Subject: Bare frame for our 6-inch FPV quadcopters

Hello,

We run FPV flying courses and film work from several sites, with our own technicians. We need a frame kit for a 6-inch quadcopter, about 500 a year. We fit the motors, electronics, camera and battery ourselves.

The diagonal between motor axes is 267 mm, and the propellers are 152.4 mm across. Each motor gives up to 15 N of thrust, and the propellers must not touch. Motors bolt on with M3 screws, opposite holes 16 or 19 mm apart. The craft carries 0.45 kg of battery and action camera through 4 g pull-outs.

Inside go a board stack 15 mm high on a 30.5 mm square of M3 holes, and a video unit of 44 x 38 x 15 mm that runs hot. Some craft get a smaller board as well, on a 20 mm square of M2 holes. The pilot's camera is 19 or 28 mm wide, with M2 screws in its sides. It must tilt from level to 45 degrees up and be guarded in a nose-first landing. Two video antennas have round 15 mm heads and leads with MMCX plugs.

Students crash, and usually damage one corner. We want to put that right at the field with hand tools, leaving the electronics in place. Motor wires chafe, and a bare one must not short where it runs out to its motor.

The frame should weigh under 200 g. With propellers, antennas, battery and action camera off, it must fit a case compartment of 300 x 240 x 75 mm.

We understand that you have milling, turning, routing, laser cutting, bending and printing in house, and suppliers for moulding, casting, extrusion, stamping, die-cut goods and fasteners.

Regards,
Fleet manager

The designer's answer:

**Four discs with a body between them**

The propellers turn at about the height of the electronics, so the body has to stand between the left and right discs. A square X on a 267 mm diagonal puts the motors 189 mm apart each way. That leaves a lane of 188.8 - 152.4 = 36 mm, and the video unit alone is 38 mm wide. I therefore draw a wide X, with 158 mm between motors fore and aft and 215 mm across. The lane grows to 63 mm. The price is paid fore and aft, where the discs pass each other by only 5.6 mm.

Height is the next limit. Boards and video unit in one tall stack would mean lifting one out to reach the other. Side by side, they would push the flight controller off the centre. I give each its own bay: 25 mm clear below for the boards, 24 mm above for the video unit. The battery and action camera ride on the top deck, since a pack underneath would take every landing. From the floor up I have 6 mm of landing pad, 5 of arm, a 2 mm main plate, the lower bay, a 2 mm deck, the upper bay and a 2 mm top deck. That is 66 mm, or 68 mm with the screw heads.

**A corner that comes off alone**

One plate with four arms cut in it would be lighter and have fewer screws, but one broken corner would mean stripping the whole craft. Separate arms it is, held between the main plate and a smaller clamp plate below. Each arm has two M3 bolts, 28.6 mm apart, which come up from below into press nuts in the main plate. At full thrust the root bears on the clamp plate with about 15 × 93.5 / 28.3 = 50 N, little for an M3 bolt.

The boards' screws could run through the arms too, but then every arm change would loosen the boards. I countersink them into the main plate's underside and clamp them there with their own nuts. With its two bolts out, an arm slides from between the plates and the boards stay. The cost is that the arms and the clamp plate cover the screw heads, so changing a board screw means undoing all eight arm bolts.

The arm roots are mitred and stand 0.2 mm apart, so that they back each other in a crash. Left and right arms are one piece turned over. The inner bolt is off the diagonal, so an arm the wrong way up meets its neighbour before its holes line up.

The shank is 9.5 x 5 mm, with a section modulus of 9.5 × 5² / 6 = 39.6 mm³. It is weakest just outside the root, 83 mm from the motor: 15 × 83 / 39.6 = 31 MPa.

The material is a real trade. Phenolic laminate insulates, and its 120 MPa or so bears the thrust nearly four times over. It is soft, though, at about 7 GPa. The shank alone would let the motor rise 15 × 83³ / (3 × 7,000 × 99) = 4.1 mm, and I would expect about 6 mm with the root's give. At 15 / 6 = 2.5 N/mm, with some 38 g of motor and propeller, such an arm rings near 40 Hz, which may disturb the flight controller. It also breaks at about 120 × 39.6 / 83 = 57 N at the motor.

Woven carbon sheet offers about 55 GPa and 600 MPa. The shank then lets the motor rise only 0.5 mm, and the arm rings at up to 40 × √(55 / 7) = 112 Hz. I take carbon for the arms and the two plates that grip them, and phenolic for the decks and cheeks. Carbon costs more and it conducts, and the motor wires lie along the arms. Each kit therefore has four sleeves of silicone-coated glass braid, 110 mm long and 5 mm in the bore. Each takes one motor's three wires from the motor into the lower bay.

**The nose**

The camera needs a guard that also carries its tilt. Laminate side plates tabbed into the main plate would be simple, but a nose-first landing would load thin tabs. I use two bows of 7075-T6 aluminium, 4 mm thick, which reach 22 mm ahead of the small camera's pivot. Each ends in a fork that slides over the main plate's nose and takes two M2 screws from below. A prong higher up carries the front of the middle deck, so the bows also serve as the lower bay's front posts.

The fork's slot is 2.14 mm wide, for sheet ordered at 1.9 to 2.1 mm. The screws, at 0.3 N m, spring the 2.86 mm tongue onto the plate. A 1.9 mm plate would leave it 0.24 mm to spring, against 0.14 mm with a 2 mm one. Where the plate measures under 2 mm, 0.1 mm steel shims, slotted for the screws, therefore go in below it until no more will fit.

Laminate cheeks outside the bows stand 29 mm apart and take the 28 mm camera. For the 19 mm camera, a 4.9 mm TPU insert hangs inside each cheek and leaves 19.2 mm. The camera turns on one M2 screw a side, and a second in a curved slot locks it. The slots give 55 degrees for the small camera and 63 for the large one.

**Decks and tail**

The middle deck rests on the bows' prongs and two tail posts. It has both board patterns, and its chevron windows let air through to the video unit. Four posts lift the top deck above it. The pull-out load is 0.45 × 9.81 × 4 = 18 N. Over the 88 mm between posts, with only the two 12 mm rims counted, that gives 18 × 88 / 4 / 16 = 25 MPa.

The antennas go behind, on a TPU holder pushed onto the two rear posts. A rigid bracket would snap or pass the blow to the antenna. Two hollow branches take the leads and curve outward to sockets that narrow from 15 to 14.4 mm. Seen from above, the collars clear the propellers by 6.9 mm.

**Making and building it**

At 500 frames a year, flat carbon and phenolic pieces are best routed from sheet, under dust extraction. They need no tooling, and their inside corners are rounded for the cutter. Each arm is cut with its length along the weave, since carbon is far softer and weaker across the diagonal of its fibres. The bows are profiled from 4 mm aluminium sheet, then drilled and tapped from their edges. The TPU pieces are moulded with 1 degree of draft, and loose cores form the antenna ducts and sockets. Landing pads are die-cut from 6 mm foam. A laser cuts the PET sheet that keeps the boards off the steel nuts. Standoffs, press nuts, screws, wire sleeves and shims are bought.

Assembly starts with press nuts, board screws and their nuts in the main plate. The first arm and the clamp plate go on together, then the other arms slide in, and all eight bolts are tightened last. The PET sheet, bows with any shims, cross post, cheeks, tail posts, middle deck, antenna holder, top deck and pads follow. Every screw gets medium threadlocker. Motor wires are sleeved before they are soldered, and run along the arms into the open sides of the lower bay, and the camera cable passes between the bows.

**Against the brief**

- Diagonal 267 mm, and the motor and board patterns: met, with √(158² + 215.2²) = 267 mm, motor slots that take 16 and 19 mm, and squares of 30.5 and 20 mm.
- Camera patterns: the M2 pivots fit, but the locking screw must sit about 6.5 mm from the pivot on the small camera and 10.5 mm on the large one. I have to ask you for those distances before release, and move the slots if they differ.
- Board stack of 15 mm and video unit of 15 mm: met, in bays of 25 and 24 mm. The unit's 44 mm length lies in the 80 mm or so between front and rear posts. A smaller board must share the upper bay with the video unit, in the 9 mm left; whether it fits is open until you tell me its height. Cooling is to be tested.
- Thrust of 15 N: met for strength, at 31 MPa in the shank against the carbon's 600. With the bolts tight, the plates take two arms' moment as 2 × 15 × 107.6 / 7 = 460 N of push and pull, or 11 MPa in the clamp plate's 21 mm neck.
- Propellers not touching: to be tested. The 5.6 mm gap shrinks to an estimated 4.6 mm at full thrust as the arms bend and the bolts take up their play.
- 0.45 kg at 4 g: met. The top deck sees 25 MPa of the laminate's 120, and a bow's prong about 4.5 × 14 / 24 = 3 MPa.
- Tilt to 45 degrees: met for the 19 mm camera if its locking screw fits the slot, with 55, since its body passes between the bows with 1 mm a side. The 28 mm camera's slots allow 63, but whether its body clears the bows all the way is to be tested.
- Camera guard: to be tested. The bows stand 22 and 30 mm ahead of the two cameras' pivots, but I have no measured crash load.
- Antennas: the 15 mm sockets fit, and the ducts, 13 mm high and nearly 8 mm wide, pass an MMCX plug of about 4 mm. Their hold is to be tested.
- One corner changed with the electronics in place: met, with the arm's two bolts and the motor's four screws. The motor's wires must still be freed, and a wrecked motor's unsoldered, so the field tools must include a portable iron.
- Chafed wire: met along the arm while the sleeve is whole, since a bare wire stays inside it. The carbon below conducts, so a worn sleeve must be taped over or replaced before the next flight. Nuts, posts and bows are metal, so wires near them need tape, and so do unsleeved wires that touch the carbon main plate.
- Under 200 g: I estimate 180 to 190 g with the sleeves. To be weighed.
- Case: met, at 262 x 208 x 68 mm even with the antenna holder on.
- 500 a year: suits these processes. Not costed.

The main weak spot is still the arm. In carbon it breaks at about 600 × 39.6 / 83 = 286 N at the motor, so the hardest crashes will use up arms. The bolted root may also give more than my 112 Hz allows for, and the arm's ringing may still disturb the flight controller. A craft that shakes itself out of control can cut a student, so the frame must not be released until one has flown steadily on a tether behind a net. The second is the fork's tongue. With the thinnest sheet in the widest slot and no shim, I estimate a stress near the yield of 503 MPa, and past it beside the first screw's hole. With the shims the tongue springs little more than half as far, but that hole stays its weakest place, so the screws' torque must be kept. The stress beside it with the shims in must be worked out before release, and thinner shims used at every plate thickness if it reaches the yield. The model shows neither the wire sleeves nor the shims.

design.py (build123d, millimetres) builds the pieces and their assembly, and ends with product, the parts list, where each made piece names the folder of its shop programs. Its other words: bodies: what moves as one, the first standing still; joins: how the copies of a body hold; order: each copy with the way it comes from, and how far; carries: the load of its use; yearly: how many are made in a year; spec: the ratings, loads, sizes and flows of such a product; tools: tool points with their payload; tolerances: datums, sizes and fits that matter, by piece.

FILE: design.py
"""6-inch FPV quadcopter frame. Nose toward -x, left side toward -y, origin under the board stack."""
from math import asin, atan2, cos, degrees, hypot, radians, sin, sqrt, tan

from build123d import *


CARBON_SHEET = "3K twill carbon sheet"
LAMINATE = "phenolic laminate"
RUBBERY = "TPU"
DRAFT = 1

# Holes
M3, M3_CLOSE, M3_CLEAR, M3_CORE = 3, 3.1, 3.2, 2.5
M2, M2_CLEAR, M2_CORE = 2, 2.2, 1.6
PITCH = {M3: 0.5, M2: 0.4}
WINDOW_R = 1.2
STANDING, HANGING = (Align.CENTER, Align.CENTER, Align.MIN), (Align.CENTER, Align.CENTER, Align.MAX)

# Heights, from the floor up
PAD_T, ARM_T, PLATE_T = 6, 5, 2
LOWER_BAY, UPPER_BAY = 25, 24
CLAMP_Z = PAD_T - PLATE_T
MAIN_Z = PAD_T + ARM_T
MAIN_TOP = MAIN_Z + PLATE_T
MIDDLE_Z = MAIN_TOP + LOWER_BAY
MIDDLE_TOP = MIDDLE_Z + PLATE_T
TOP_Z = MIDDLE_TOP + UPPER_BAY

# Rotor axes. The 152.4 propellers pass each other by 5.6; full thrust and the bolts' play leave 4.6 of it
WHEELBASE, ROTOR_PITCH = 267, 158
MOTOR_X, MOTOR_Y = ROTOR_PITCH / 2, sqrt(WHEELBASE**2 - ROTOR_PITCH**2) / 2

# Arm, from the motor axis outward; corners are (x, y, radius)
ARM_ANGLE, SHANK_W, ARM_TIP = 55, 9.5, 27.5
ARM_HEAD = [(-20.5, SHANK_W / 2, 22), (-8.3, 15, 4), (0, 7.7, 4), (8.3, 15, 4), (17.5, 5.3, 14), (ARM_TIP, 2.3, 2.5)]
ARM_LOBE = [(-85.5, SHANK_W / 2, 5), (-90.5, 12, 6.5), (-116, SHANK_W / 2, 10)]
ARM_ROOT_FLARE = -114
ARM_ROOT_CHEEK, ARM_ROOT_TOE, ARM_ROOT_CUT, ARM_ROOT_R, ARM_ROOT_GAP = 7, 10.5, 4, 1, 0.1  # the mitred roots stand 0.2 apart and back each other in a crash
TIP_WINDOW = [(x, y, 1.4) for x, y in ((9.5, 0), (14.5, 5), (26, 0), (14.5, -5))]
MOTOR_BORE = 8.5
MOTOR_SLOT = (8, 11.3)  # M3 motor mounts 16 x 16 and 16 x 19, and the 16 square
DIAGONALS = (45, 135, 225, 315)

# Landing pad
PAD_LOBE = [(15.5, 7, 3.5), (7, 15.5, 3.5), (0, 8.7, 2)]
PAD_OUTLINE = [(c * x - s * y, s * x + c * y, r) for c, s in ((1, 0), (0, 1), (-1, 0), (0, -1)) for x, y, r in PAD_LOBE]
PAD_HOLE, PAD_HOLE_R = 7.5, 8.75  # clears the heads of motor screws 16 and 19 apart

# Arm sandwich
OUTER_BOLT, INNER_BOLT = 28.7, (8.9, 8)  # the inner bolt is off the diagonal: an arm the wrong way up meets its neighbour before its holes line up
STACK, SMALL_STACK = 30.5, 20
LOBE_R, WAIST_Y, WAIST_R = 6.3, 20.5, 29
NUT_FLANGE, NUT_HEIGHT = 7, 2
NUT_SEAT, NUT_KNURL, NUT_TEETH, NUT_SHANK = 4.2, 4.65, 18, 1.8  # M3 broaching nut: its knurl cuts into the drilled seat
SPOT_D, SPOT_DEPTH = 6.2, 0.4  # sunk so far, an M3 x 10 arm bolt takes 3.2 of its nut's thread
CLAMP_NOTCH = (15, 0, -4.5)
CLAMP_WINDOW = [(0, 8.5, WINDOW_R), (9, 17.5, WINDOW_R), (-9, 17.5, WINDOW_R)]
SHEET_W, SHEET_T, SHEET_EAR, SHEET_BLEND, SHEET_HOLE = 40, 0.5, 6, 3, 4.5
STACK_SINK, STACK_SUNK = 5.6, 0.1  # the board screws' countersunk heads lie so far within the main plate, clear of the arms
STACK_NUT_H, STACK_NUT_AF = 2.4, 5.5  # ISO 4032 M3

# Camera cage: x as in the frame, heights above the main plate
CAMERA_GAP, MICRO_CAMERA = 29, 19
HOOP_T, HOOP_CHAMFER = 4, 0.4
HOOP_Y = (CAMERA_GAP - HOOP_T) / 2
CHEEK_OUT = CAMERA_GAP / 2 + PLATE_T
BROW_HOLE, FOOT_HOLE, CROSS_HOLE = (-79.5, 49), (-63.5, 2.5), (-41.5, 28.5)
FORK_ROOT, FORK_END, FORK_PLAY = -56.3, -35.5, 0.14  # the main plate's sheet is ordered 1.9 to 2.1 thick; the screws, at 0.3 N m, spring the tongue onto it, after 0.1 shims where the plate is under 2
FORK_FLOOR, TONGUE_BOTTOM, JAW_TOP = -PLATE_T - FORK_PLAY, -5, 8
FORK_SCREWS, FORK_THREAD, FORK_DRILL = (-48.5, -39.5), 6.5, 8
PRONG_END, PRONG_BOTTOM, PRONG_SCREWS = -25, 19, (-34, -29)
HOOP_OUTLINE = [
    (FORK_END, FORK_FLOOR, 0.7), (FORK_END, TONGUE_BOTTOM, 0.7), (-51, TONGUE_BOTTOM, 1.2), (-52, -9.5, 1.2),  # tongue and heel
    (-82, 0, 14), (-100, 31, 6), (-95, 43.5, 22), (-80, 56, 6),  # outside of the bow
    (-74, 51.5, 1), (-74, 43, 4.5), (-87, 46, 5), (-92.5, 39, 14), (-95, 31, 4),  # brow
    (-78.5, 2.5, 11), (-68, 2.5, 2), (-66, 7, 3), (-58.5, 5.5, 3),  # inside of the bow, foot boss
    (-50, 15.5, 12), (-48.5, 24.5, 10), (-44.5, 33.3, 4), (-35, 33.3, 3.8), (-39.3, LOWER_BAY, 1.1),  # pillar
    (PRONG_END, LOWER_BAY, 0), (PRONG_END, PRONG_BOTTOM, 2), (-45.5, PRONG_BOTTOM, 5), (-45.5, JAW_TOP, 5),  # prong
    (FORK_END, JAW_TOP, 1.5), (FORK_END, 0, 0.7), (FORK_ROOT, 0, 1.05), (FORK_ROOT, FORK_FLOOR, 1.05)]  # jaw and slot
CHEEK_OUTLINE = [  # arcs as (centre x, centre y, radius), hollow ones negative
    (*BROW_HOLE, 5), (-87.5, 47.5, -2.5), (-84, 38, 7), (-56, 37, 32.5), (-71.5, 4.5, -3.3), (*FOOT_HOLE, 4.2),
    (-48.5, -0.5, -10), (-42, 24, 4.5), (*CROSS_HOLE, 4.2)]
CHEEK_WINDOW = [(x, y, WINDOW_R) for x, y in ((-72.5, 47), (-74.5, 42), (-52, 29), (-50, 34))]
TAB_SLOT, TAB_SLOT_W = ((-87, 37.5), (-80, 37.5)), 2.8
TAB_PLAY, TAB_RIB, TAB_GRIP, TAB_LEAD = 0.4, 1, 0.3, 0.4  # the insert's tab holds by four soft ribs, and goes in with about 30 N
# The tilt axis. The builder's camera turns on an M2 screw each side, and a second screw in the arc locks it, from level to 55 degrees up.
# These take M2 x 10 through cheek and insert, or M2 x 5 through the cheek alone: 3 of thread in the camera
PIVOT, ARC_R, ARC_W, ARC_FROM, TILT = (-77, 31.5), 6.5, 2.6, 213, 55  # 19 mm camera
HD_PIVOT, HD_SLOT_L, HD_SLOT_ANGLE = (-69, 26.5), 1.5, -35  # 28 mm camera, with the inserts taken out
HD_SLOT_W, HD_ARC_R, HD_ARC_W, HD_ARC_FROM, HD_ARC = 2.4, 10.5, 3.4, 297, 63
CAMERA_PLAY = 0.2
INSERT_T = (CAMERA_GAP - MICRO_CAMERA - CAMERA_PLAY) / 2
INSERT_OUTLINE = [(-7, 13, 2), (-13.5, 7, 3), (-10, -5, 8), (-2, -11, 5), (5, -7, 4), (5, 3.5, 3), (-1, 6, 1), (-1, 11, 1.5)]  # from the pivot

# Posts: bought M3 standoffs
POST_D, POST_THREAD, POST_CHAMFER = 5, 7.5, 0.3
KNURL_COUNT, KNURL_PITCH, KNURL_PIT, KNURL_DEPTH, KNURL_LAND = 10, 1, 0.9, 0.25, 1.5
POST_XS, POST_Y, TAIL_POST_Y = (-33.5, 54.3), 21.4, 14.6
TAIL_D, TAIL_WAIST, TAIL_LAND = 6, 4.4, 3.5
TAIL_DRILL = 9.5
CROSS_L = CAMERA_GAP - 2 * HOOP_T

# Main plate: arcs as (centre x, centre y, radius) from the tail to the nose
TAIL_END, TAIL_Y, TAIL_R, NOSE_END, NOSE_Y = 58, 19, 3.5, -55, 17
LOBES = [(OUTER_BOLT, OUTER_BOLT, LOBE_R), (0, WAIST_Y + WAIST_R, -WAIST_R), (-OUTER_BOLT, OUTER_BOLT, LOBE_R)]
MAIN_OUTLINE = [(TAIL_END - TAIL_R, TAIL_Y - TAIL_R, TAIL_R), (36.5, TAIL_Y + 3.5, -3.5), *LOBES, (-35.7, NOSE_Y + 4, -4), (NOSE_END + 1, NOSE_Y - 1, 1)]
NOSE_HOLLOW = (-75, 0, -23)

# Chevron windows: first point, pitch, count; then width, half height, sweep
MAIN_ROW, MAIN_CHEVRON = (13.3, 12.5, 3), (7, 9.5, 3.7)
MIDDLE_ROW, MIDDLE_CHEVRON = (-25.7, 13.5, 6), (8.3, 8, 3)
TOP_ROW, TOP_CHEVRON = (-27.5, 13, 6), (8.3, 9, 3.3)

# Decks
DECK_Y, DECK_FRONT, DECK_REAR, TOP_NOTCH = 21, -33, 58.7, 51
EAR_R, EAR_BLEND = 4.7, 12
MIDDLE_FRONT, MIDDLE_BAY = -36.6, [(-40, 10, 0), (-32.7, 8, 2), (-32.7, -8, 2), (-40, -10, 0)]

# Antenna holder: x and y as in the frame, heights above its flat underside
SLEEVE_D, SLEEVE_H = 8.6, 18
SLEEVE_MOUTH, SLEEVE_WAIST = POST_D + 0.4, POST_D - 0.2  # only the waist of each bore stretches over its post: about 50 N slide both on
HOLDER_Z = TOP_Z - SLEEVE_H
WEB_H, WEB_FRONT = 13, [(52.5, 18.5, 0), (58, 9, 10), (58, 3, 0)]
WEB_FOOT, WEB_TOP = [(76, 7, 0), (62.5, 11.5, 9), (58, 22, 0)], [(66, 4, 0), (61.5, 10, 9), (57.5, 21, 0)]
WEB_POCKET, WEB_POCKET_W, WEB_POCKET_H = ((57.3, 16), (59.5, 11.7)), 2, 10.5  # cores the web from below
BRANCH_START, BRANCH_R, BRANCH_FROM, BRANCH_TO = (53, 4.2), 92, 3, 27.5
GUSSET_X, GUSSET = 65.5, (13, 5, 12)  # fills the crotch of the V, where a crack would start
BRANCH_SECTION = [(0, 4.5, 0), (8, 5.3, 2), (15.4, 1.9, 1)]  # (height, half width, radius)
DUCT_SECTION = [(1.2, 3.3, 1), (7.8, 4, 2), (14.2, 1, 0.5)]  # passes the lead with its MMCX plug
COLLAR_D, COLLAR_H, COLLAR_L, COLLAR_CONE, KEEL_SLOPE = 18, 10.2, 10.5, 2.5, 30
CREST_W, CREST_H = 2, 0.4
SOCKET_D, SOCKET_L, SOCKET_CONE = 15, 7.5, 1.8
SOCKET_FLOOR_D = 14.4  # the collar stretches over an antenna head of 14.8 to 15.2, and holds it with 15 to 65 N


def corners_of(x, y):
    """A place for each arm: front right, front left, rear left, rear right."""
    return [(-x, y), (-x, -y), (x, -y), (x, y)]


def square(half):
    """The four corners of a square about the origin."""
    return corners_of(half, half)


def pairs(xs, y):
    """A left and a right place for each x."""
    return [(x, side * y) for x in xs for side in (-1, 1)]


def mirrored(half):
    """The other half of an outline that is symmetric about the x axis."""
    return [(x, -y, r) for x, y, r in reversed(half)]


def polar(r, angle):
    return r * cos(radians(angle)), r * sin(radians(angle))


def rounded(corners):
    """A face through corners (x, y, radius)."""
    turn = sum(a[0] * b[1] - a[1] * b[0] for a, b in zip(corners, corners[1:] + corners[:1]))
    with BuildSketch(mode=Mode.PRIVATE) as face:
        Polygon(*[c[:2] for c in (corners if turn > 0 else corners[::-1])], align=None)
        for x, y, r in corners:
            if r:
                fillet(face.vertices().sort_by_distance((x, y, 0))[0], r)
    return face.sketch


def wrapped(arcs):
    """A face of arcs (centre x, centre y, radius) and their tangents, anticlockwise; hollow arcs are negative."""
    tangents = []
    for (xa, ya, ra), (xb, yb, rb) in zip(arcs, arcs[1:] + arcs[:1]):
        way = atan2(yb - ya, xb - xa) + asin((ra - rb) / hypot(xb - xa, yb - ya))
        tangents.append([Vector(x + r * sin(way), y - r * cos(way)) for x, y, r in ((xa, ya, ra), (xb, yb, rb))])
    with BuildSketch(mode=Mode.PRIVATE) as face:
        with BuildLine():
            for (start, end), (onward, _) in zip(tangents, tangents[1:] + tangents[:1]):
                Line(start, end)
                TangentArc(end, onward, tangent=end - start)
        make_face()
    return face.sketch


def chevrons(row, shape):
    """A row of windows that point toward -x."""
    (first, pitch, count), (width, half, sweep) = row, shape
    one = rounded([(x, y, WINDOW_R) for x, y in ((0, 0), (sweep, -half), (sweep + width, -half), (width, 0), (sweep + width, half), (sweep, half))])
    return Sketch([Pos(first + n * pitch, 0) * one.face() for n in range(count)])


def arc_slot(centre, radius, start, span, width):
    with BuildSketch(mode=Mode.PRIVATE) as face:
        with BuildLine(mode=Mode.PRIVATE) as path:
            CenterArc(centre, radius, start, span)
        SlotArc(path.edge(), width)
    return face.sketch


def slot(ends, width):
    a, b = map(Vector, ends)
    return Pos((a + b) / 2) * SlotCenterToCenter((b - a).length, width, degrees(atan2(b.Y - a.Y, b.X - a.X)), mode=Mode.PRIVATE)


def from_below(x, y, z):
    return Location((x, y, z), (180, 0, 0))


def drill(places, d):
    """Holes through the piece in hand."""
    with Locations(*places):
        Hole(d / 2)


# The front right arm's seat; the others are the same piece, turned round or over
ARM_SEAT = Plane((-MOTOR_X, MOTOR_Y, 0), x_dir=(*polar(1, 180 - ARM_ANGLE), 0), z_dir=(0, 0, 1))
BOLTS = corners_of(*INNER_BOLT) + square(OUTER_BOLT)
STACK_HOLES, SMALL_STACK_HOLES = square(STACK / 2), square(SMALL_STACK / 2)
POSTS, TAIL_POSTS = pairs(POST_XS, POST_Y), pairs(POST_XS[1:], TAIL_POST_Y)
FORK_HOLES, PRONG_HOLES = pairs(FORK_SCREWS, HOOP_Y), pairs(PRONG_SCREWS, HOOP_Y)


def on_arm(ahead, aside):
    """A place in the frame, in the arm's coordinates."""
    return tuple(ARM_SEAT.to_local_coords(Vector(-ahead, aside, 0)))[:2]


def make_arm():
    """A solid, mitred root with two close holes. Only its own two bolts pass through it: with them out, it slides from between the plates."""
    mitre = [(ARM_ROOT_TOE, ARM_ROOT_GAP), (ARM_ROOT_CUT, ARM_ROOT_GAP), (ARM_ROOT_GAP, ARM_ROOT_CUT), (ARM_ROOT_GAP, ARM_ROOT_CHEEK)]
    root = [(*on_arm(*corner), ARM_ROOT_R) for corner in mitre] + [(ARM_ROOT_FLARE, -SHANK_W / 2, 10)]
    with BuildPart() as arm:
        with BuildSketch():
            add(rounded((ARM_HEAD + mirrored(ARM_HEAD))[::-1] + ARM_LOBE + root))
            add(rounded(TIP_WINDOW), mode=Mode.SUBTRACT)
            for angle in DIAGONALS:
                add(slot([polar(r, angle) for r in MOTOR_SLOT], M3_CLEAR), mode=Mode.SUBTRACT)
        extrude(amount=ARM_T)
        drill([(0, 0)], MOTOR_BORE)
        drill([on_arm(*INNER_BOLT), on_arm(OUTER_BOLT, OUTER_BOLT)], M3_CLOSE)
    return arm.part


def make_landing_pad():
    with BuildPart() as pad:
        extrude(rounded(PAD_OUTLINE), PAD_T)
        drill([polar(PAD_HOLE_R, angle) for angle in DIAGONALS], PAD_HOLE)
    return pad.part


def make_main_plate():
    """Underside up."""
    with BuildPart() as plate:
        with BuildSketch():
            add(wrapped([*MAIN_OUTLINE, NOSE_HOLLOW, *mirrored(MAIN_OUTLINE)]))
            for turn in (0, 180):
                add(chevrons(MAIN_ROW, MAIN_CHEVRON).rotate(Axis.Z, turn), mode=Mode.SUBTRACT)
        extrude(amount=PLATE_T)
        drill(BOLTS, NUT_SEAT)
        drill(TAIL_POSTS, M3_CLEAR)
        drill(FORK_HOLES, M2_CLEAR)
        with Locations(*[(x, y, PLATE_T) for x, y in STACK_HOLES]):
            CounterSinkHole(M3_CLEAR / 2, STACK_SINK / 2, counter_sink_angle=90)
    return plate.part


def make_clamp_plate():
    half = [CLAMP_NOTCH, *LOBES]
    with BuildPart() as plate:
        with BuildSketch():
            add(wrapped(half + [(-x, -y, r) for x, y, r in half]))
            for turn in (0, 180):
                add(rounded(CLAMP_WINDOW).rotate(Axis.Z, turn), mode=Mode.SUBTRACT)
        extrude(amount=PLATE_T)
        with Locations(*[(x, y, PLATE_T) for x, y in BOLTS]):
            CounterBoreHole(M3_CLEAR / 2, SPOT_D / 2, SPOT_DEPTH)
    return plate.part


def deck_plan(front, rear):
    """A deck with an ear blended in at each post; rear is the x of its rear edge's middle."""
    with BuildSketch(mode=Mode.PRIVATE) as plan:
        Polygon((front, -DECK_Y), (DECK_REAR, -DECK_Y), (rear, 0), (DECK_REAR, DECK_Y), (front, DECK_Y), align=None)
        with Locations(*POSTS):
            Circle(EAR_R)
        fillet([v for v in plan.vertices() if 1 < abs(v.Y) < DECK_Y + 0.1], EAR_BLEND)
    return plan.sketch


def make_middle_deck():
    with BuildPart() as deck:
        with BuildSketch():
            add(deck_plan(MIDDLE_FRONT, DECK_REAR))
            add(rounded(MIDDLE_BAY), mode=Mode.SUBTRACT)
            add(chevrons(MIDDLE_ROW, MIDDLE_CHEVRON), mode=Mode.SUBTRACT)
        extrude(amount=PLATE_T)
        drill(POSTS + TAIL_POSTS + STACK_HOLES, M3_CLEAR)
        drill(PRONG_HOLES + SMALL_STACK_HOLES, M2_CLEAR)
    return deck.part


def make_top_deck():
    with BuildPart() as deck:
        with BuildSketch() as plan:
            add(deck_plan(DECK_FRONT, TOP_NOTCH))
            fillet(plan.vertices().sort_by_distance((TOP_NOTCH, 0, 0))[0], 2 * WINDOW_R)
            add(chevrons(TOP_ROW, TOP_CHEVRON), mode=Mode.SUBTRACT)
        extrude(amount=PLATE_T)
        drill(POSTS, M3_CLEAR)
    return deck.part


def make_cheek():
    with BuildPart() as cheek:
        with BuildSketch():
            add(wrapped(CHEEK_OUTLINE))
            add(rounded(CHEEK_WINDOW), mode=Mode.SUBTRACT)
            add(slot(TAB_SLOT, TAB_SLOT_W), mode=Mode.SUBTRACT)
            with Locations(HD_PIVOT):
                SlotCenterToCenter(HD_SLOT_L, HD_SLOT_W, HD_SLOT_ANGLE, mode=Mode.SUBTRACT)
            add(arc_slot(PIVOT, ARC_R, ARC_FROM, TILT, ARC_W), mode=Mode.SUBTRACT)
            add(arc_slot(HD_PIVOT, HD_ARC_R, HD_ARC_FROM, HD_ARC, HD_ARC_W), mode=Mode.SUBTRACT)
        extrude(amount=PLATE_T)
        drill([BROW_HOLE, FOOT_HOLE, CROSS_HOLE], M3_CLEAR)
        drill([PIVOT], M2_CLEAR)
    return cheek.part


def make_hoop():
    def bore(x, d, low, high):
        with BuildSketch(Plane.XZ.offset(-low), mode=Mode.PRIVATE) as mouth:
            with Locations((x, 0)):
                Circle(d / 2)
        extrude(mouth.sketch, high - low, dir=(0, 1, 0), mode=Mode.SUBTRACT)

    with BuildPart() as hoop:
        extrude(rounded(HOOP_OUTLINE), HOOP_T / 2, both=True)
        chamfer(hoop.edges().group_by(Axis.Z)[0] + hoop.edges().group_by(Axis.Z)[-1], HOOP_CHAMFER)
        drill([BROW_HOLE, FOOT_HOLE], M3)
        drill([CROSS_HOLE], M3_CLEAR)
        for x in FORK_SCREWS:
            bore(x, M2_CLEAR, TONGUE_BOTTOM, FORK_FLOOR)
            bore(x, M2_CORE, 0, FORK_DRILL)
            bore(x, M2, 0, FORK_THREAD)
        for x in PRONG_SCREWS:
            bore(x, M2, PRONG_BOTTOM, LOWER_BAY)
    return hoop.part


def make_left_insert():
    """A spacer that hangs in the cheek by its tab. The camera's screws pass freely through it and clamp it between camera and cheek."""
    rib_y = (TAB_SLOT_W + TAB_GRIP - TAB_RIB) / 2
    with BuildPart() as insert:
        with BuildSketch():
            add(Pos(*PIVOT) * rounded(INSERT_OUTLINE))
            add(arc_slot(PIVOT, ARC_R, ARC_FROM, TILT, ARC_W), mode=Mode.SUBTRACT)
        extrude(amount=-INSERT_T, taper=DRAFT)
        with Locations(*[(x, y + side * rib_y) for x, y in TAB_SLOT for side in (-1, 1)]):
            Cylinder(TAB_RIB / 2, PLATE_T, align=STANDING)
        chamfer(insert.edges().group_by(Axis.Z)[-1], TAB_LEAD)
        with BuildSketch():
            add(slot(TAB_SLOT, TAB_SLOT_W - TAB_PLAY))
        extrude(amount=PLATE_T)
        drill([PIVOT], M2_CLEAR)
    return insert.part


def make_right_insert():
    return mirror(make_left_insert(), Plane.XY)


BRANCH_BEND = Axis((BRANCH_START[0], BRANCH_START[1] + BRANCH_R, 0), (0, 0, 1))


def across(angle):
    """The plane across the right branch, x upward, facing the mouth."""
    return Plane(BRANCH_BEND.position + Vector(polar(BRANCH_R, angle - 90)), x_dir=(0, 0, 1), z_dir=Vector(polar(1, angle)))


def sleeve_pins():
    """The lower and the upper half of the right sleeve's bore."""
    return [Pos(*POSTS[-1], z) * Solid.make_cone(foot / 2, top / 2, SLEEVE_H / 2)
            for z, foot, top in ((0, SLEEVE_MOUTH, SLEEVE_WAIST), (SLEEVE_H / 2, SLEEVE_WAIST, SLEEVE_MOUTH))]


def web_core():
    with BuildPart(mode=Mode.PRIVATE) as core:
        with BuildSketch():
            add(slot(WEB_POCKET, WEB_POCKET_W))
        extrude(amount=WEB_POCKET_H, taper=DRAFT)
    return core.part


def antenna_core():
    """The room in the right branch: the duct and the socket."""
    with BuildPart(mode=Mode.PRIVATE) as core:
        revolve(across(0) * rounded(DUCT_SECTION + mirrored(DUCT_SECTION)), BRANCH_BEND, BRANCH_TO + 3)
        with Locations(across(BRANCH_TO).location * Pos(COLLAR_H, 0, COLLAR_L - SOCKET_L)):
            Cone(SOCKET_FLOOR_D / 2, SOCKET_D / 2, SOCKET_L, align=STANDING)
            Cone(SOCKET_FLOOR_D / 2 - SOCKET_CONE, SOCKET_FLOOR_D / 2, SOCKET_CONE, align=HANGING)
    return core.part


def make_antenna_holder():
    neck = across(BRANCH_TO)
    keel_top = COLLAR_H / 2
    keel = [BRANCH_SECTION[0], (keel_top, BRANCH_SECTION[0][1] + keel_top * tan(radians(KEEL_SLOPE)), 0)]
    crown = COLLAR_H + COLLAR_D / 2
    crest = [(crown - CREST_H, CREST_W, 0), (crown - CREST_H, -CREST_W, 0), (crown + CREST_H, 0, 0.8)]
    with BuildPart() as holder:
        with BuildSketch(neck):
            with Locations((COLLAR_H, 0)):
                Circle(COLLAR_D / 2)
        extrude(amount=COLLAR_L)
        chamfer(holder.edges().filter_by(GeomType.CIRCLE).sort_by(Axis.X)[0], COLLAR_CONE)
        extrude(neck.offset(COLLAR_CONE) * rounded(keel + mirrored(keel)), COLLAR_L - COLLAR_CONE, dir=neck.z_dir)
        extrude(neck.offset(COLLAR_CONE) * rounded(crest), COLLAR_L - COLLAR_CONE, dir=neck.z_dir)
        extrude(neck * rounded(BRANCH_SECTION + mirrored(BRANCH_SECTION)), COLLAR_CONE, dir=neck.z_dir)
        revolve(across(BRANCH_FROM) * rounded(BRANCH_SECTION + mirrored(BRANCH_SECTION)), BRANCH_BEND, BRANCH_TO - BRANCH_FROM)
        loft([rounded(WEB_FRONT + WEB_FOOT), Pos(0, 0, WEB_H) * rounded(WEB_FRONT + WEB_TOP)], ruled=True)
        with Locations((GUSSET_X, 0)):
            Box(*GUSSET, align=STANDING)
        with BuildSketch():
            with Locations(POSTS[-1]):
                Circle(SLEEVE_D / 2)
        extrude(amount=SLEEVE_H, taper=DRAFT)
        split(bisect_by=Plane.XZ, keep=Keep.BOTTOM)
        add([*sleeve_pins(), web_core(), antenna_core()], mode=Mode.SUBTRACT)
        mirror(about=Plane.XZ)
    return holder.part


def make_insulating_sheet():
    with BuildPart() as sheet:
        with BuildSketch() as plan:
            RectangleRounded(SHEET_W, SHEET_W, (SHEET_W - STACK) / 2)
            with Locations(*STACK_HOLES):
                Circle(SHEET_EAR)
            fillet(plan.edges().filter_by(GeomType.LINE).vertices(), SHEET_BLEND)
        extrude(amount=SHEET_T)
        drill(STACK_HOLES, SHEET_HOLE)
    return sheet.part


# Bought parts. Heads as (diameter, height, key)
BUTTON_HEAD, CAP_HEAD, SUNK_HEAD = (5.7, 1.65, 2), (3.8, 2, 1.5), (5, 1.2, 2)
STACK_SCREW_L = 25


def socket_screw(d, length, head, domed):
    across, high, key = head
    with BuildPart() as screw:
        with BuildSketch(Plane.XZ):
            with BuildLine():
                Polyline((key * 0.7, high), (0, high), (0, -length), (d * 0.38, -length), (d / 2, d * 0.12 - length), (d / 2, 0), (across / 2, 0), (across / 2, 0.25))
                if domed:
                    RadiusArc((across / 2, 0.25), (key * 0.7, high), -across / 2)
                else:
                    Polyline((across / 2, 0.25), (across / 2, high - 0.2), (across / 2 - 0.2, high), (key * 0.7, high))
            make_face()
        revolve(axis=Axis.Z)
        with BuildSketch(Plane.XY.offset(high)):
            RegularPolygon(key / 2, 6, major_radius=False)
        extrude(amount=-0.6 * high, mode=Mode.SUBTRACT)
    return screw.part


def make_button_screw(length):
    return socket_screw(M3, length, BUTTON_HEAD, True)


def make_cap_screw(length):
    return socket_screw(M2, length, CAP_HEAD, False)


def make_stack_screw():
    """Countersunk, with a small head; the origin is in the head's face."""
    across, high, key = SUNK_HEAD
    cone = (across - M3) / 2
    with BuildPart() as screw:
        with BuildSketch(Plane.XZ):
            Polygon((0, 0), (0, -STACK_SCREW_L), (M3 / 2, -STACK_SCREW_L), (M3 / 2, -high), (across / 2, cone - high), (across / 2, 0), align=None)
        revolve(axis=Axis.Z)
        chamfer(screw.edges().sort_by(Axis.Z)[0], 0.35)
        with BuildSketch():
            RegularPolygon(key / 2, 6, major_radius=False)
        extrude(amount=-high, mode=Mode.SUBTRACT)
    return screw.part


def post(d, length, core_depth, waist=None):
    """A standoff on z = 0, tapped M3 at both ends, and either waisted or knurled."""
    r = d / 2
    with BuildPart() as body:
        with BuildSketch(Plane.XZ):
            with BuildLine():
                Polyline((r, length - TAIL_LAND), (r, length), (0, length), (0, 0), (r, 0), (r, TAIL_LAND))
                if waist:
                    ThreePointArc((r, TAIL_LAND), (waist / 2, length / 2), (r, length - TAIL_LAND))
                else:
                    Line((r, TAIL_LAND), (r, length - TAIL_LAND))
            make_face()
        revolve(axis=Axis.Z)
        ends = body.edges().filter_by(GeomType.CIRCLE).group_by(Axis.Z)
        chamfer(ends[0] + ends[-1], POST_CHAMFER)
        with Locations(Pos(0, 0, length), Rot(180, 0, 0)):
            CounterBoreHole(M3_CORE / 2, M3 / 2, POST_THREAD, core_depth)
        if not waist:
            rows = range(int((length - 2 * KNURL_LAND) / KNURL_PITCH) + 1)
            with Locations(*[Rot(0, 0, (n + row / 2) * 360 / KNURL_COUNT) * Pos(0, -r, KNURL_LAND + row * KNURL_PITCH) * Rot(0, 45, 0) for row in rows for n in range(KNURL_COUNT)]):
                Wedge(KNURL_PIT, KNURL_DEPTH, KNURL_PIT, *[KNURL_PIT / 2] * 4, align=(Align.CENTER, Align.MIN, Align.CENTER), mode=Mode.SUBTRACT)
    return body.part


def make_upper_post():
    return post(POST_D, UPPER_BAY, UPPER_BAY)


def make_cross_post():
    return post(POST_D, CROSS_L, CROSS_L)


def make_tail_post():
    return post(TAIL_D, LOWER_BAY, TAIL_DRILL, TAIL_WAIST)


def make_press_nut():
    with BuildPart() as nut:
        Cylinder(NUT_FLANGE / 2, NUT_HEIGHT, align=STANDING)
        fillet(nut.edges().sort_by(Axis.Z)[-1], 0.5)
        Cylinder(NUT_SEAT / 2, NUT_SHANK, align=HANGING)
        chamfer(nut.edges().sort_by(Axis.Z)[0], 0.2)
        with BuildSketch():
            with PolarLocations(NUT_SEAT / 2, NUT_TEETH):
                RegularPolygon((NUT_KNURL - NUT_SEAT) / 2, 3)
        extrude(amount=0.4 - NUT_SHANK)
        with Locations((0, 0, NUT_HEIGHT)):
            CounterSinkHole(M3 / 2, M3 / 2 + 0.4, counter_sink_angle=90)
    return nut.part


def make_stack_nut():
    with BuildPart() as nut:
        with BuildSketch():
            RegularPolygon(STACK_NUT_AF / 2, 6, major_radius=False)
        extrude(amount=STACK_NUT_H)
        drill([(0, 0)], M3)
    return nut.part


def upright(y, at=(0, 0), outward=-1):
    """A place on the cage's side, at y; the piece's z points to the side given."""
    return Location((at[0], y, MAIN_TOP + at[1]), (-90 * outward, 0, 0))


SIDES = (-1, 1)
ARM_TURNS = [Pos(0, 0, PAD_T + ARM_T / 2) * Rot(*turn) * Pos(0, 0, -ARM_T / 2) for turn in ((0, 0, 0), (180, 0, 0), (0, 0, 180), (0, 180, 0))]
MOTORS = corners_of(MOTOR_X, MOTOR_Y)

if __name__ == "__main__":
    arm, pad, hoop, cheek = make_arm(), make_landing_pad(), make_hoop(), make_cheek()
    upper_post, tail_post, press_nut, stack_nut = make_upper_post(), make_tail_post(), make_press_nut(), make_stack_nut()
    m3 = {length: make_button_screw(length) for length in (6, 8, 10, 12)}
    fork_screw, prong_screw, stack_screw = make_cap_screw(10), make_cap_screw(6), make_stack_screw()
    assembly = Compound(children=[
        from_below(0, 0, MAIN_TOP) * make_main_plate(),  # Main plate-1
        from_below(0, 0, CLAMP_Z + PLATE_T) * make_clamp_plate(),  # Clamp plate-1
        *[turn * ARM_SEAT.location * arm for turn in ARM_TURNS],  # Arm
        *[Location((x, y, 0), (0, 0, ARM_ANGLE if x * y > 0 else -ARM_ANGLE)) * pad for x, y in MOTORS],  # Landing pad
        *[Location((x, y, MAIN_TOP)) * press_nut for x, y in BOLTS],  # Press nut
        *[from_below(x, y, CLAMP_Z + SPOT_DEPTH) * m3[10] for x, y in BOLTS],  # Arm bolt
        *[from_below(x, y, MAIN_Z + STACK_SUNK) * stack_screw for x, y in STACK_HOLES],  # Stack screw
        *[Location((x, y, MAIN_TOP)) * stack_nut for x, y in STACK_HOLES],  # Stack nut
        Location((0, 0, MAIN_TOP + STACK_NUT_H)) * make_insulating_sheet(),  # Insulating sheet-1
        *[upright(side * HOOP_Y) * hoop for side in SIDES],  # Hoop
        *[from_below(x, y, MAIN_TOP + TONGUE_BOTTOM) * fork_screw for x, y in FORK_HOLES],  # Fork screw
        upright(CROSS_L / 2, CROSS_HOLE) * make_cross_post(),  # Cross post-1
        *[upright(y) * cheek for y in (-CAMERA_GAP / 2, CHEEK_OUT)],  # Cheek
        *[upright(side * CHEEK_OUT, BROW_HOLE, side) * m3[6] for side in SIDES],  # Brow screw
        *[upright(side * CHEEK_OUT, FOOT_HOLE, side) * m3[10] for side in SIDES],  # Foot screw
        *[upright(side * CHEEK_OUT, CROSS_HOLE, side) * m3[12] for side in SIDES],  # Cross screw
        upright(-CAMERA_GAP / 2) * make_left_insert(),  # Left insert-1
        upright(CAMERA_GAP / 2) * make_right_insert(),  # Right insert-1
        *[Location((x, y, MAIN_TOP)) * tail_post for x, y in TAIL_POSTS],  # Tail post
        Location((0, 0, MIDDLE_Z)) * make_middle_deck(),  # Middle deck-1
        *[Location((x, y, MIDDLE_TOP)) * prong_screw for x, y in PRONG_HOLES],  # Prong screw
        *[Location((x, y, MIDDLE_TOP)) * upper_post for x, y in POSTS],  # Upper post
        Location((0, 0, HOLDER_Z)) * make_antenna_holder(),  # Antenna holder-1
        Location((0, 0, TOP_Z)) * make_top_deck(),  # Top deck-1
        *[from_below(x, y, MAIN_Z) * m3[8] for x, y in TAIL_POSTS],  # Post screw
        *[from_below(x, y, MIDDLE_Z) * m3[8] for x, y in POSTS],  # Post screw
        *[Location((x, y, MIDDLE_TOP)) * m3[8] for x, y in TAIL_POSTS],  # Post screw
        *[Location((x, y, TOP_Z + PLATE_T)) * m3[8] for x, y in POSTS],  # Post screw
    ])


def copies(name, first, last=None):
    """The names of copies 1 to first, or first to last."""
    return [f"{name}-{n}" for n in (range(1, first + 1) if last is None else range(first, last + 1))]


def put(names, way, travel):
    return {"put": names, "from": way, "travel": travel}


def made(folder, material, finish):
    return {"folder": folder, "material": material, "finish": finish}


def standoff(kind, d, length):
    ends = ((0, POST_THREAD), (length, length - POST_THREAD))
    return {"bought": f"{kind} aluminium standoff M3 x {length}, female-female, outside {d}", "material": "aluminium 6061-T6", "finish": BLACK_ANODISED,
            "threads": [m3_thread(False, *end) for end in ends]}


def m3_thread(male, start, end):
    return {"male": male, "d": M3, "pitch": PITCH[M3], "from": [0, 0, start], "to": [0, 0, end]}


def arm_bolts(n):
    """The inner and the outer bolt of an arm."""
    return put([f"Arm bolt-{n}", f"Arm bolt-{n + 4}"], DOWN, 20)


UP, DOWN, LEFT, RIGHT, AHEAD = [0, 0, 1], [0, 0, -1], [0, -1, 0], [0, 1, 0], [-1, 0, 0]
CARBON, BLACK, STEEL = "#38393d plastic", "#1d1d20 plastic", "blackened steel"
ORANGE_ANODISED, BLACK_ANODISED = "#e2672f anodised", "#1b1b1e anodised"

product = {
    "name": "6-inch FPV quadcopter frame",
    "yearly": 500,
    "pieces": {
        "Arm": made("arm", CARBON_SHEET, CARBON),
        "Main plate": made("main_plate", CARBON_SHEET, CARBON),
        "Clamp plate": made("clamp_plate", CARBON_SHEET, CARBON),
        "Middle deck": made("middle_deck", LAMINATE, CARBON),
        "Top deck": made("top_deck", LAMINATE, CARBON),
        "Cheek": made("cheek", LAMINATE, CARBON),
        "Hoop": made("hoop", "aluminium 7075-T6", ORANGE_ANODISED),
        "Left insert": made("left_insert", RUBBERY, BLACK),
        "Right insert": made("right_insert", RUBBERY, BLACK),
        "Antenna holder": made("antenna_holder", RUBBERY, BLACK),
        "Landing pad": made("landing_pad", "foam", BLACK),
        "Insulating sheet": made("insulating_sheet", "PET", "clear"),
        "Upper post": standoff("knurled", POST_D, UPPER_BAY),
        "Cross post": standoff("knurled", POST_D, CROSS_L),
        "Tail post": standoff("waisted", TAIL_D, LOWER_BAY),
        "Press nut": {"bought": f"broaching press nut M3, flange {NUT_FLANGE}, knurl {NUT_KNURL} for a {NUT_SEAT} hole", "material": "steel", "finish": "zinc steel", "grams": 0.6,
                      "threads": [m3_thread(False, NUT_HEIGHT, -NUT_SHANK)]},
        "Arm bolt": {"bought": "ISO7380 M3x10", "finish": STEEL},
        "Stack screw": {"bought": f"small-head countersunk socket screw M3 x {STACK_SCREW_L}, head {SUNK_HEAD[0]}", "material": "steel", "finish": STEEL,
                        "threads": [m3_thread(True, -SUNK_HEAD[1], -STACK_SCREW_L)]},
        "Stack nut": {"bought": "ISO4032 M3", "finish": STEEL},
        "Fork screw": {"bought": "ISO4762 M2x10", "finish": STEEL},
        "Prong screw": {"bought": "ISO4762 M2x6", "finish": STEEL},
        "Brow screw": {"bought": "ISO7380 M3x6", "finish": STEEL},
        "Foot screw": {"bought": "ISO7380 M3x10", "finish": STEEL},
        "Cross screw": {"bought": "ISO7380 M3x12", "finish": STEEL},
        "Post screw": {"bought": "ISO7380 M3x8", "finish": STEEL},
    },
    # The kit has no moving piece: it seats the four rotor axes and the tilt axis, and motors and camera are the builder's
    "bodies": {"frame": ["Main plate-1"]},
    "joins": [
        *[[nut, "Main plate-1", "press"] for nut in copies("Press nut", 8)],
        *[[pad, arm, "glue"] for pad, arm in zip(copies("Landing pad", 4), copies("Arm", 4))],  # self-adhesive
        ["Left insert-1", "Cheek-1", "press"],
        ["Right insert-1", "Cheek-2", "press"],
        *[["Antenna holder-1", post, "press"] for post in copies("Upper post", 3, 4)],
        *[["Insulating sheet-1", nut, "rests"] for nut in copies("Stack nut", 4)],
    ],
    # Every screw and nut goes on with medium threadlocker, against the motors' shaking; it is not listed as a join
    "order": [
        {"put": ["Main plate-1"]},
        put(copies("Press nut", 8), UP, 10),
        put(copies("Stack screw", 4), DOWN, 30),
        put(copies("Stack nut", 4), UP, 30),
        # One hand holds the first arm and one the clamp plate until two bolts tie them on. The other arms slide into the gap,
        # one at a time, until their mitres meet; all bolts stay a quarter turn slack until the last is in
        put(["Arm-1"], DOWN, 15),
        put(["Clamp plate-1"], DOWN, 15),
        arm_bolts(1),
        *[step for n, (x, y) in enumerate(MOTORS[1:], 2) for step in (put([f"Arm-{n}"], [2 * x / WHEELBASE, 2 * y / WHEELBASE, 0], 60), arm_bolts(n))],
        put(["Insulating sheet-1"], UP, 30),
        put(copies("Hoop", 2), AHEAD, 40),
        put(copies("Fork screw", 4), DOWN, 20),
        put(["Cross post-1"], UP, 35),
        *[step for n, side, out, inward in ((1, "Left", LEFT, RIGHT), (2, "Right", RIGHT, LEFT)) for step in (
            {"group": f"{side} cheek", "steps": [{"put": [f"Cheek-{n}"]}, put([f"{side} insert-1"], inward, 10)]},
            put([f"@{side} cheek"], out, 25),
            put([f"Brow screw-{n}", f"Foot screw-{n}", f"Cross screw-{n}"], out, 20))],
        put(copies("Tail post", 2), UP, 20),
        put(copies("Post screw", 2), DOWN, 15),
        {"group": "deck", "steps": [{"put": ["Middle deck-1"]}, put(copies("Upper post", 4), UP, 15), put(copies("Post screw", 3, 6), DOWN, 15)]},
        put(["@deck"], UP, 40),
        put(copies("Prong screw", 4) + copies("Post screw", 7, 8), UP, 35),
        put(["Antenna holder-1"], UP, 30),
        put(["Top deck-1"], UP, 15),
        put(copies("Post screw", 9, 12), UP, 15),
        put(copies("Landing pad", 4), DOWN, 15),
    ],
    # Both flanks of the fork's slot come from one finish pass
    "tolerances": {"Hoop": {"features": [{"at": [sum(FORK_SCREWS) / 2, FORK_FLOOR, 0], "place": 0.02}]}},
    "tools": [{"on": "Top deck-1", "at": [0, 0, TOP_Z + PLATE_T], "payload_kg": 0.45}],  # battery and action camera
    "carries": [{"on": ["Top deck-1"], "newtons": 18}],  # that payload in a 4 g pull-out
    "spec": {
        "grams": 180,
        "mates": [["Main plate-1", "holes 30.5"], ["Middle deck-1", "holes 30.5"], ["Middle deck-1", "holes 20"]],
        "loads": [{"on": arm, "newtons": 15, "way": UP, "at": [x, y, MAIN_Z]} for arm, (x, y) in zip(copies("Arm", 4), MOTORS)],  # full thrust of a 2207 motor
    },
}
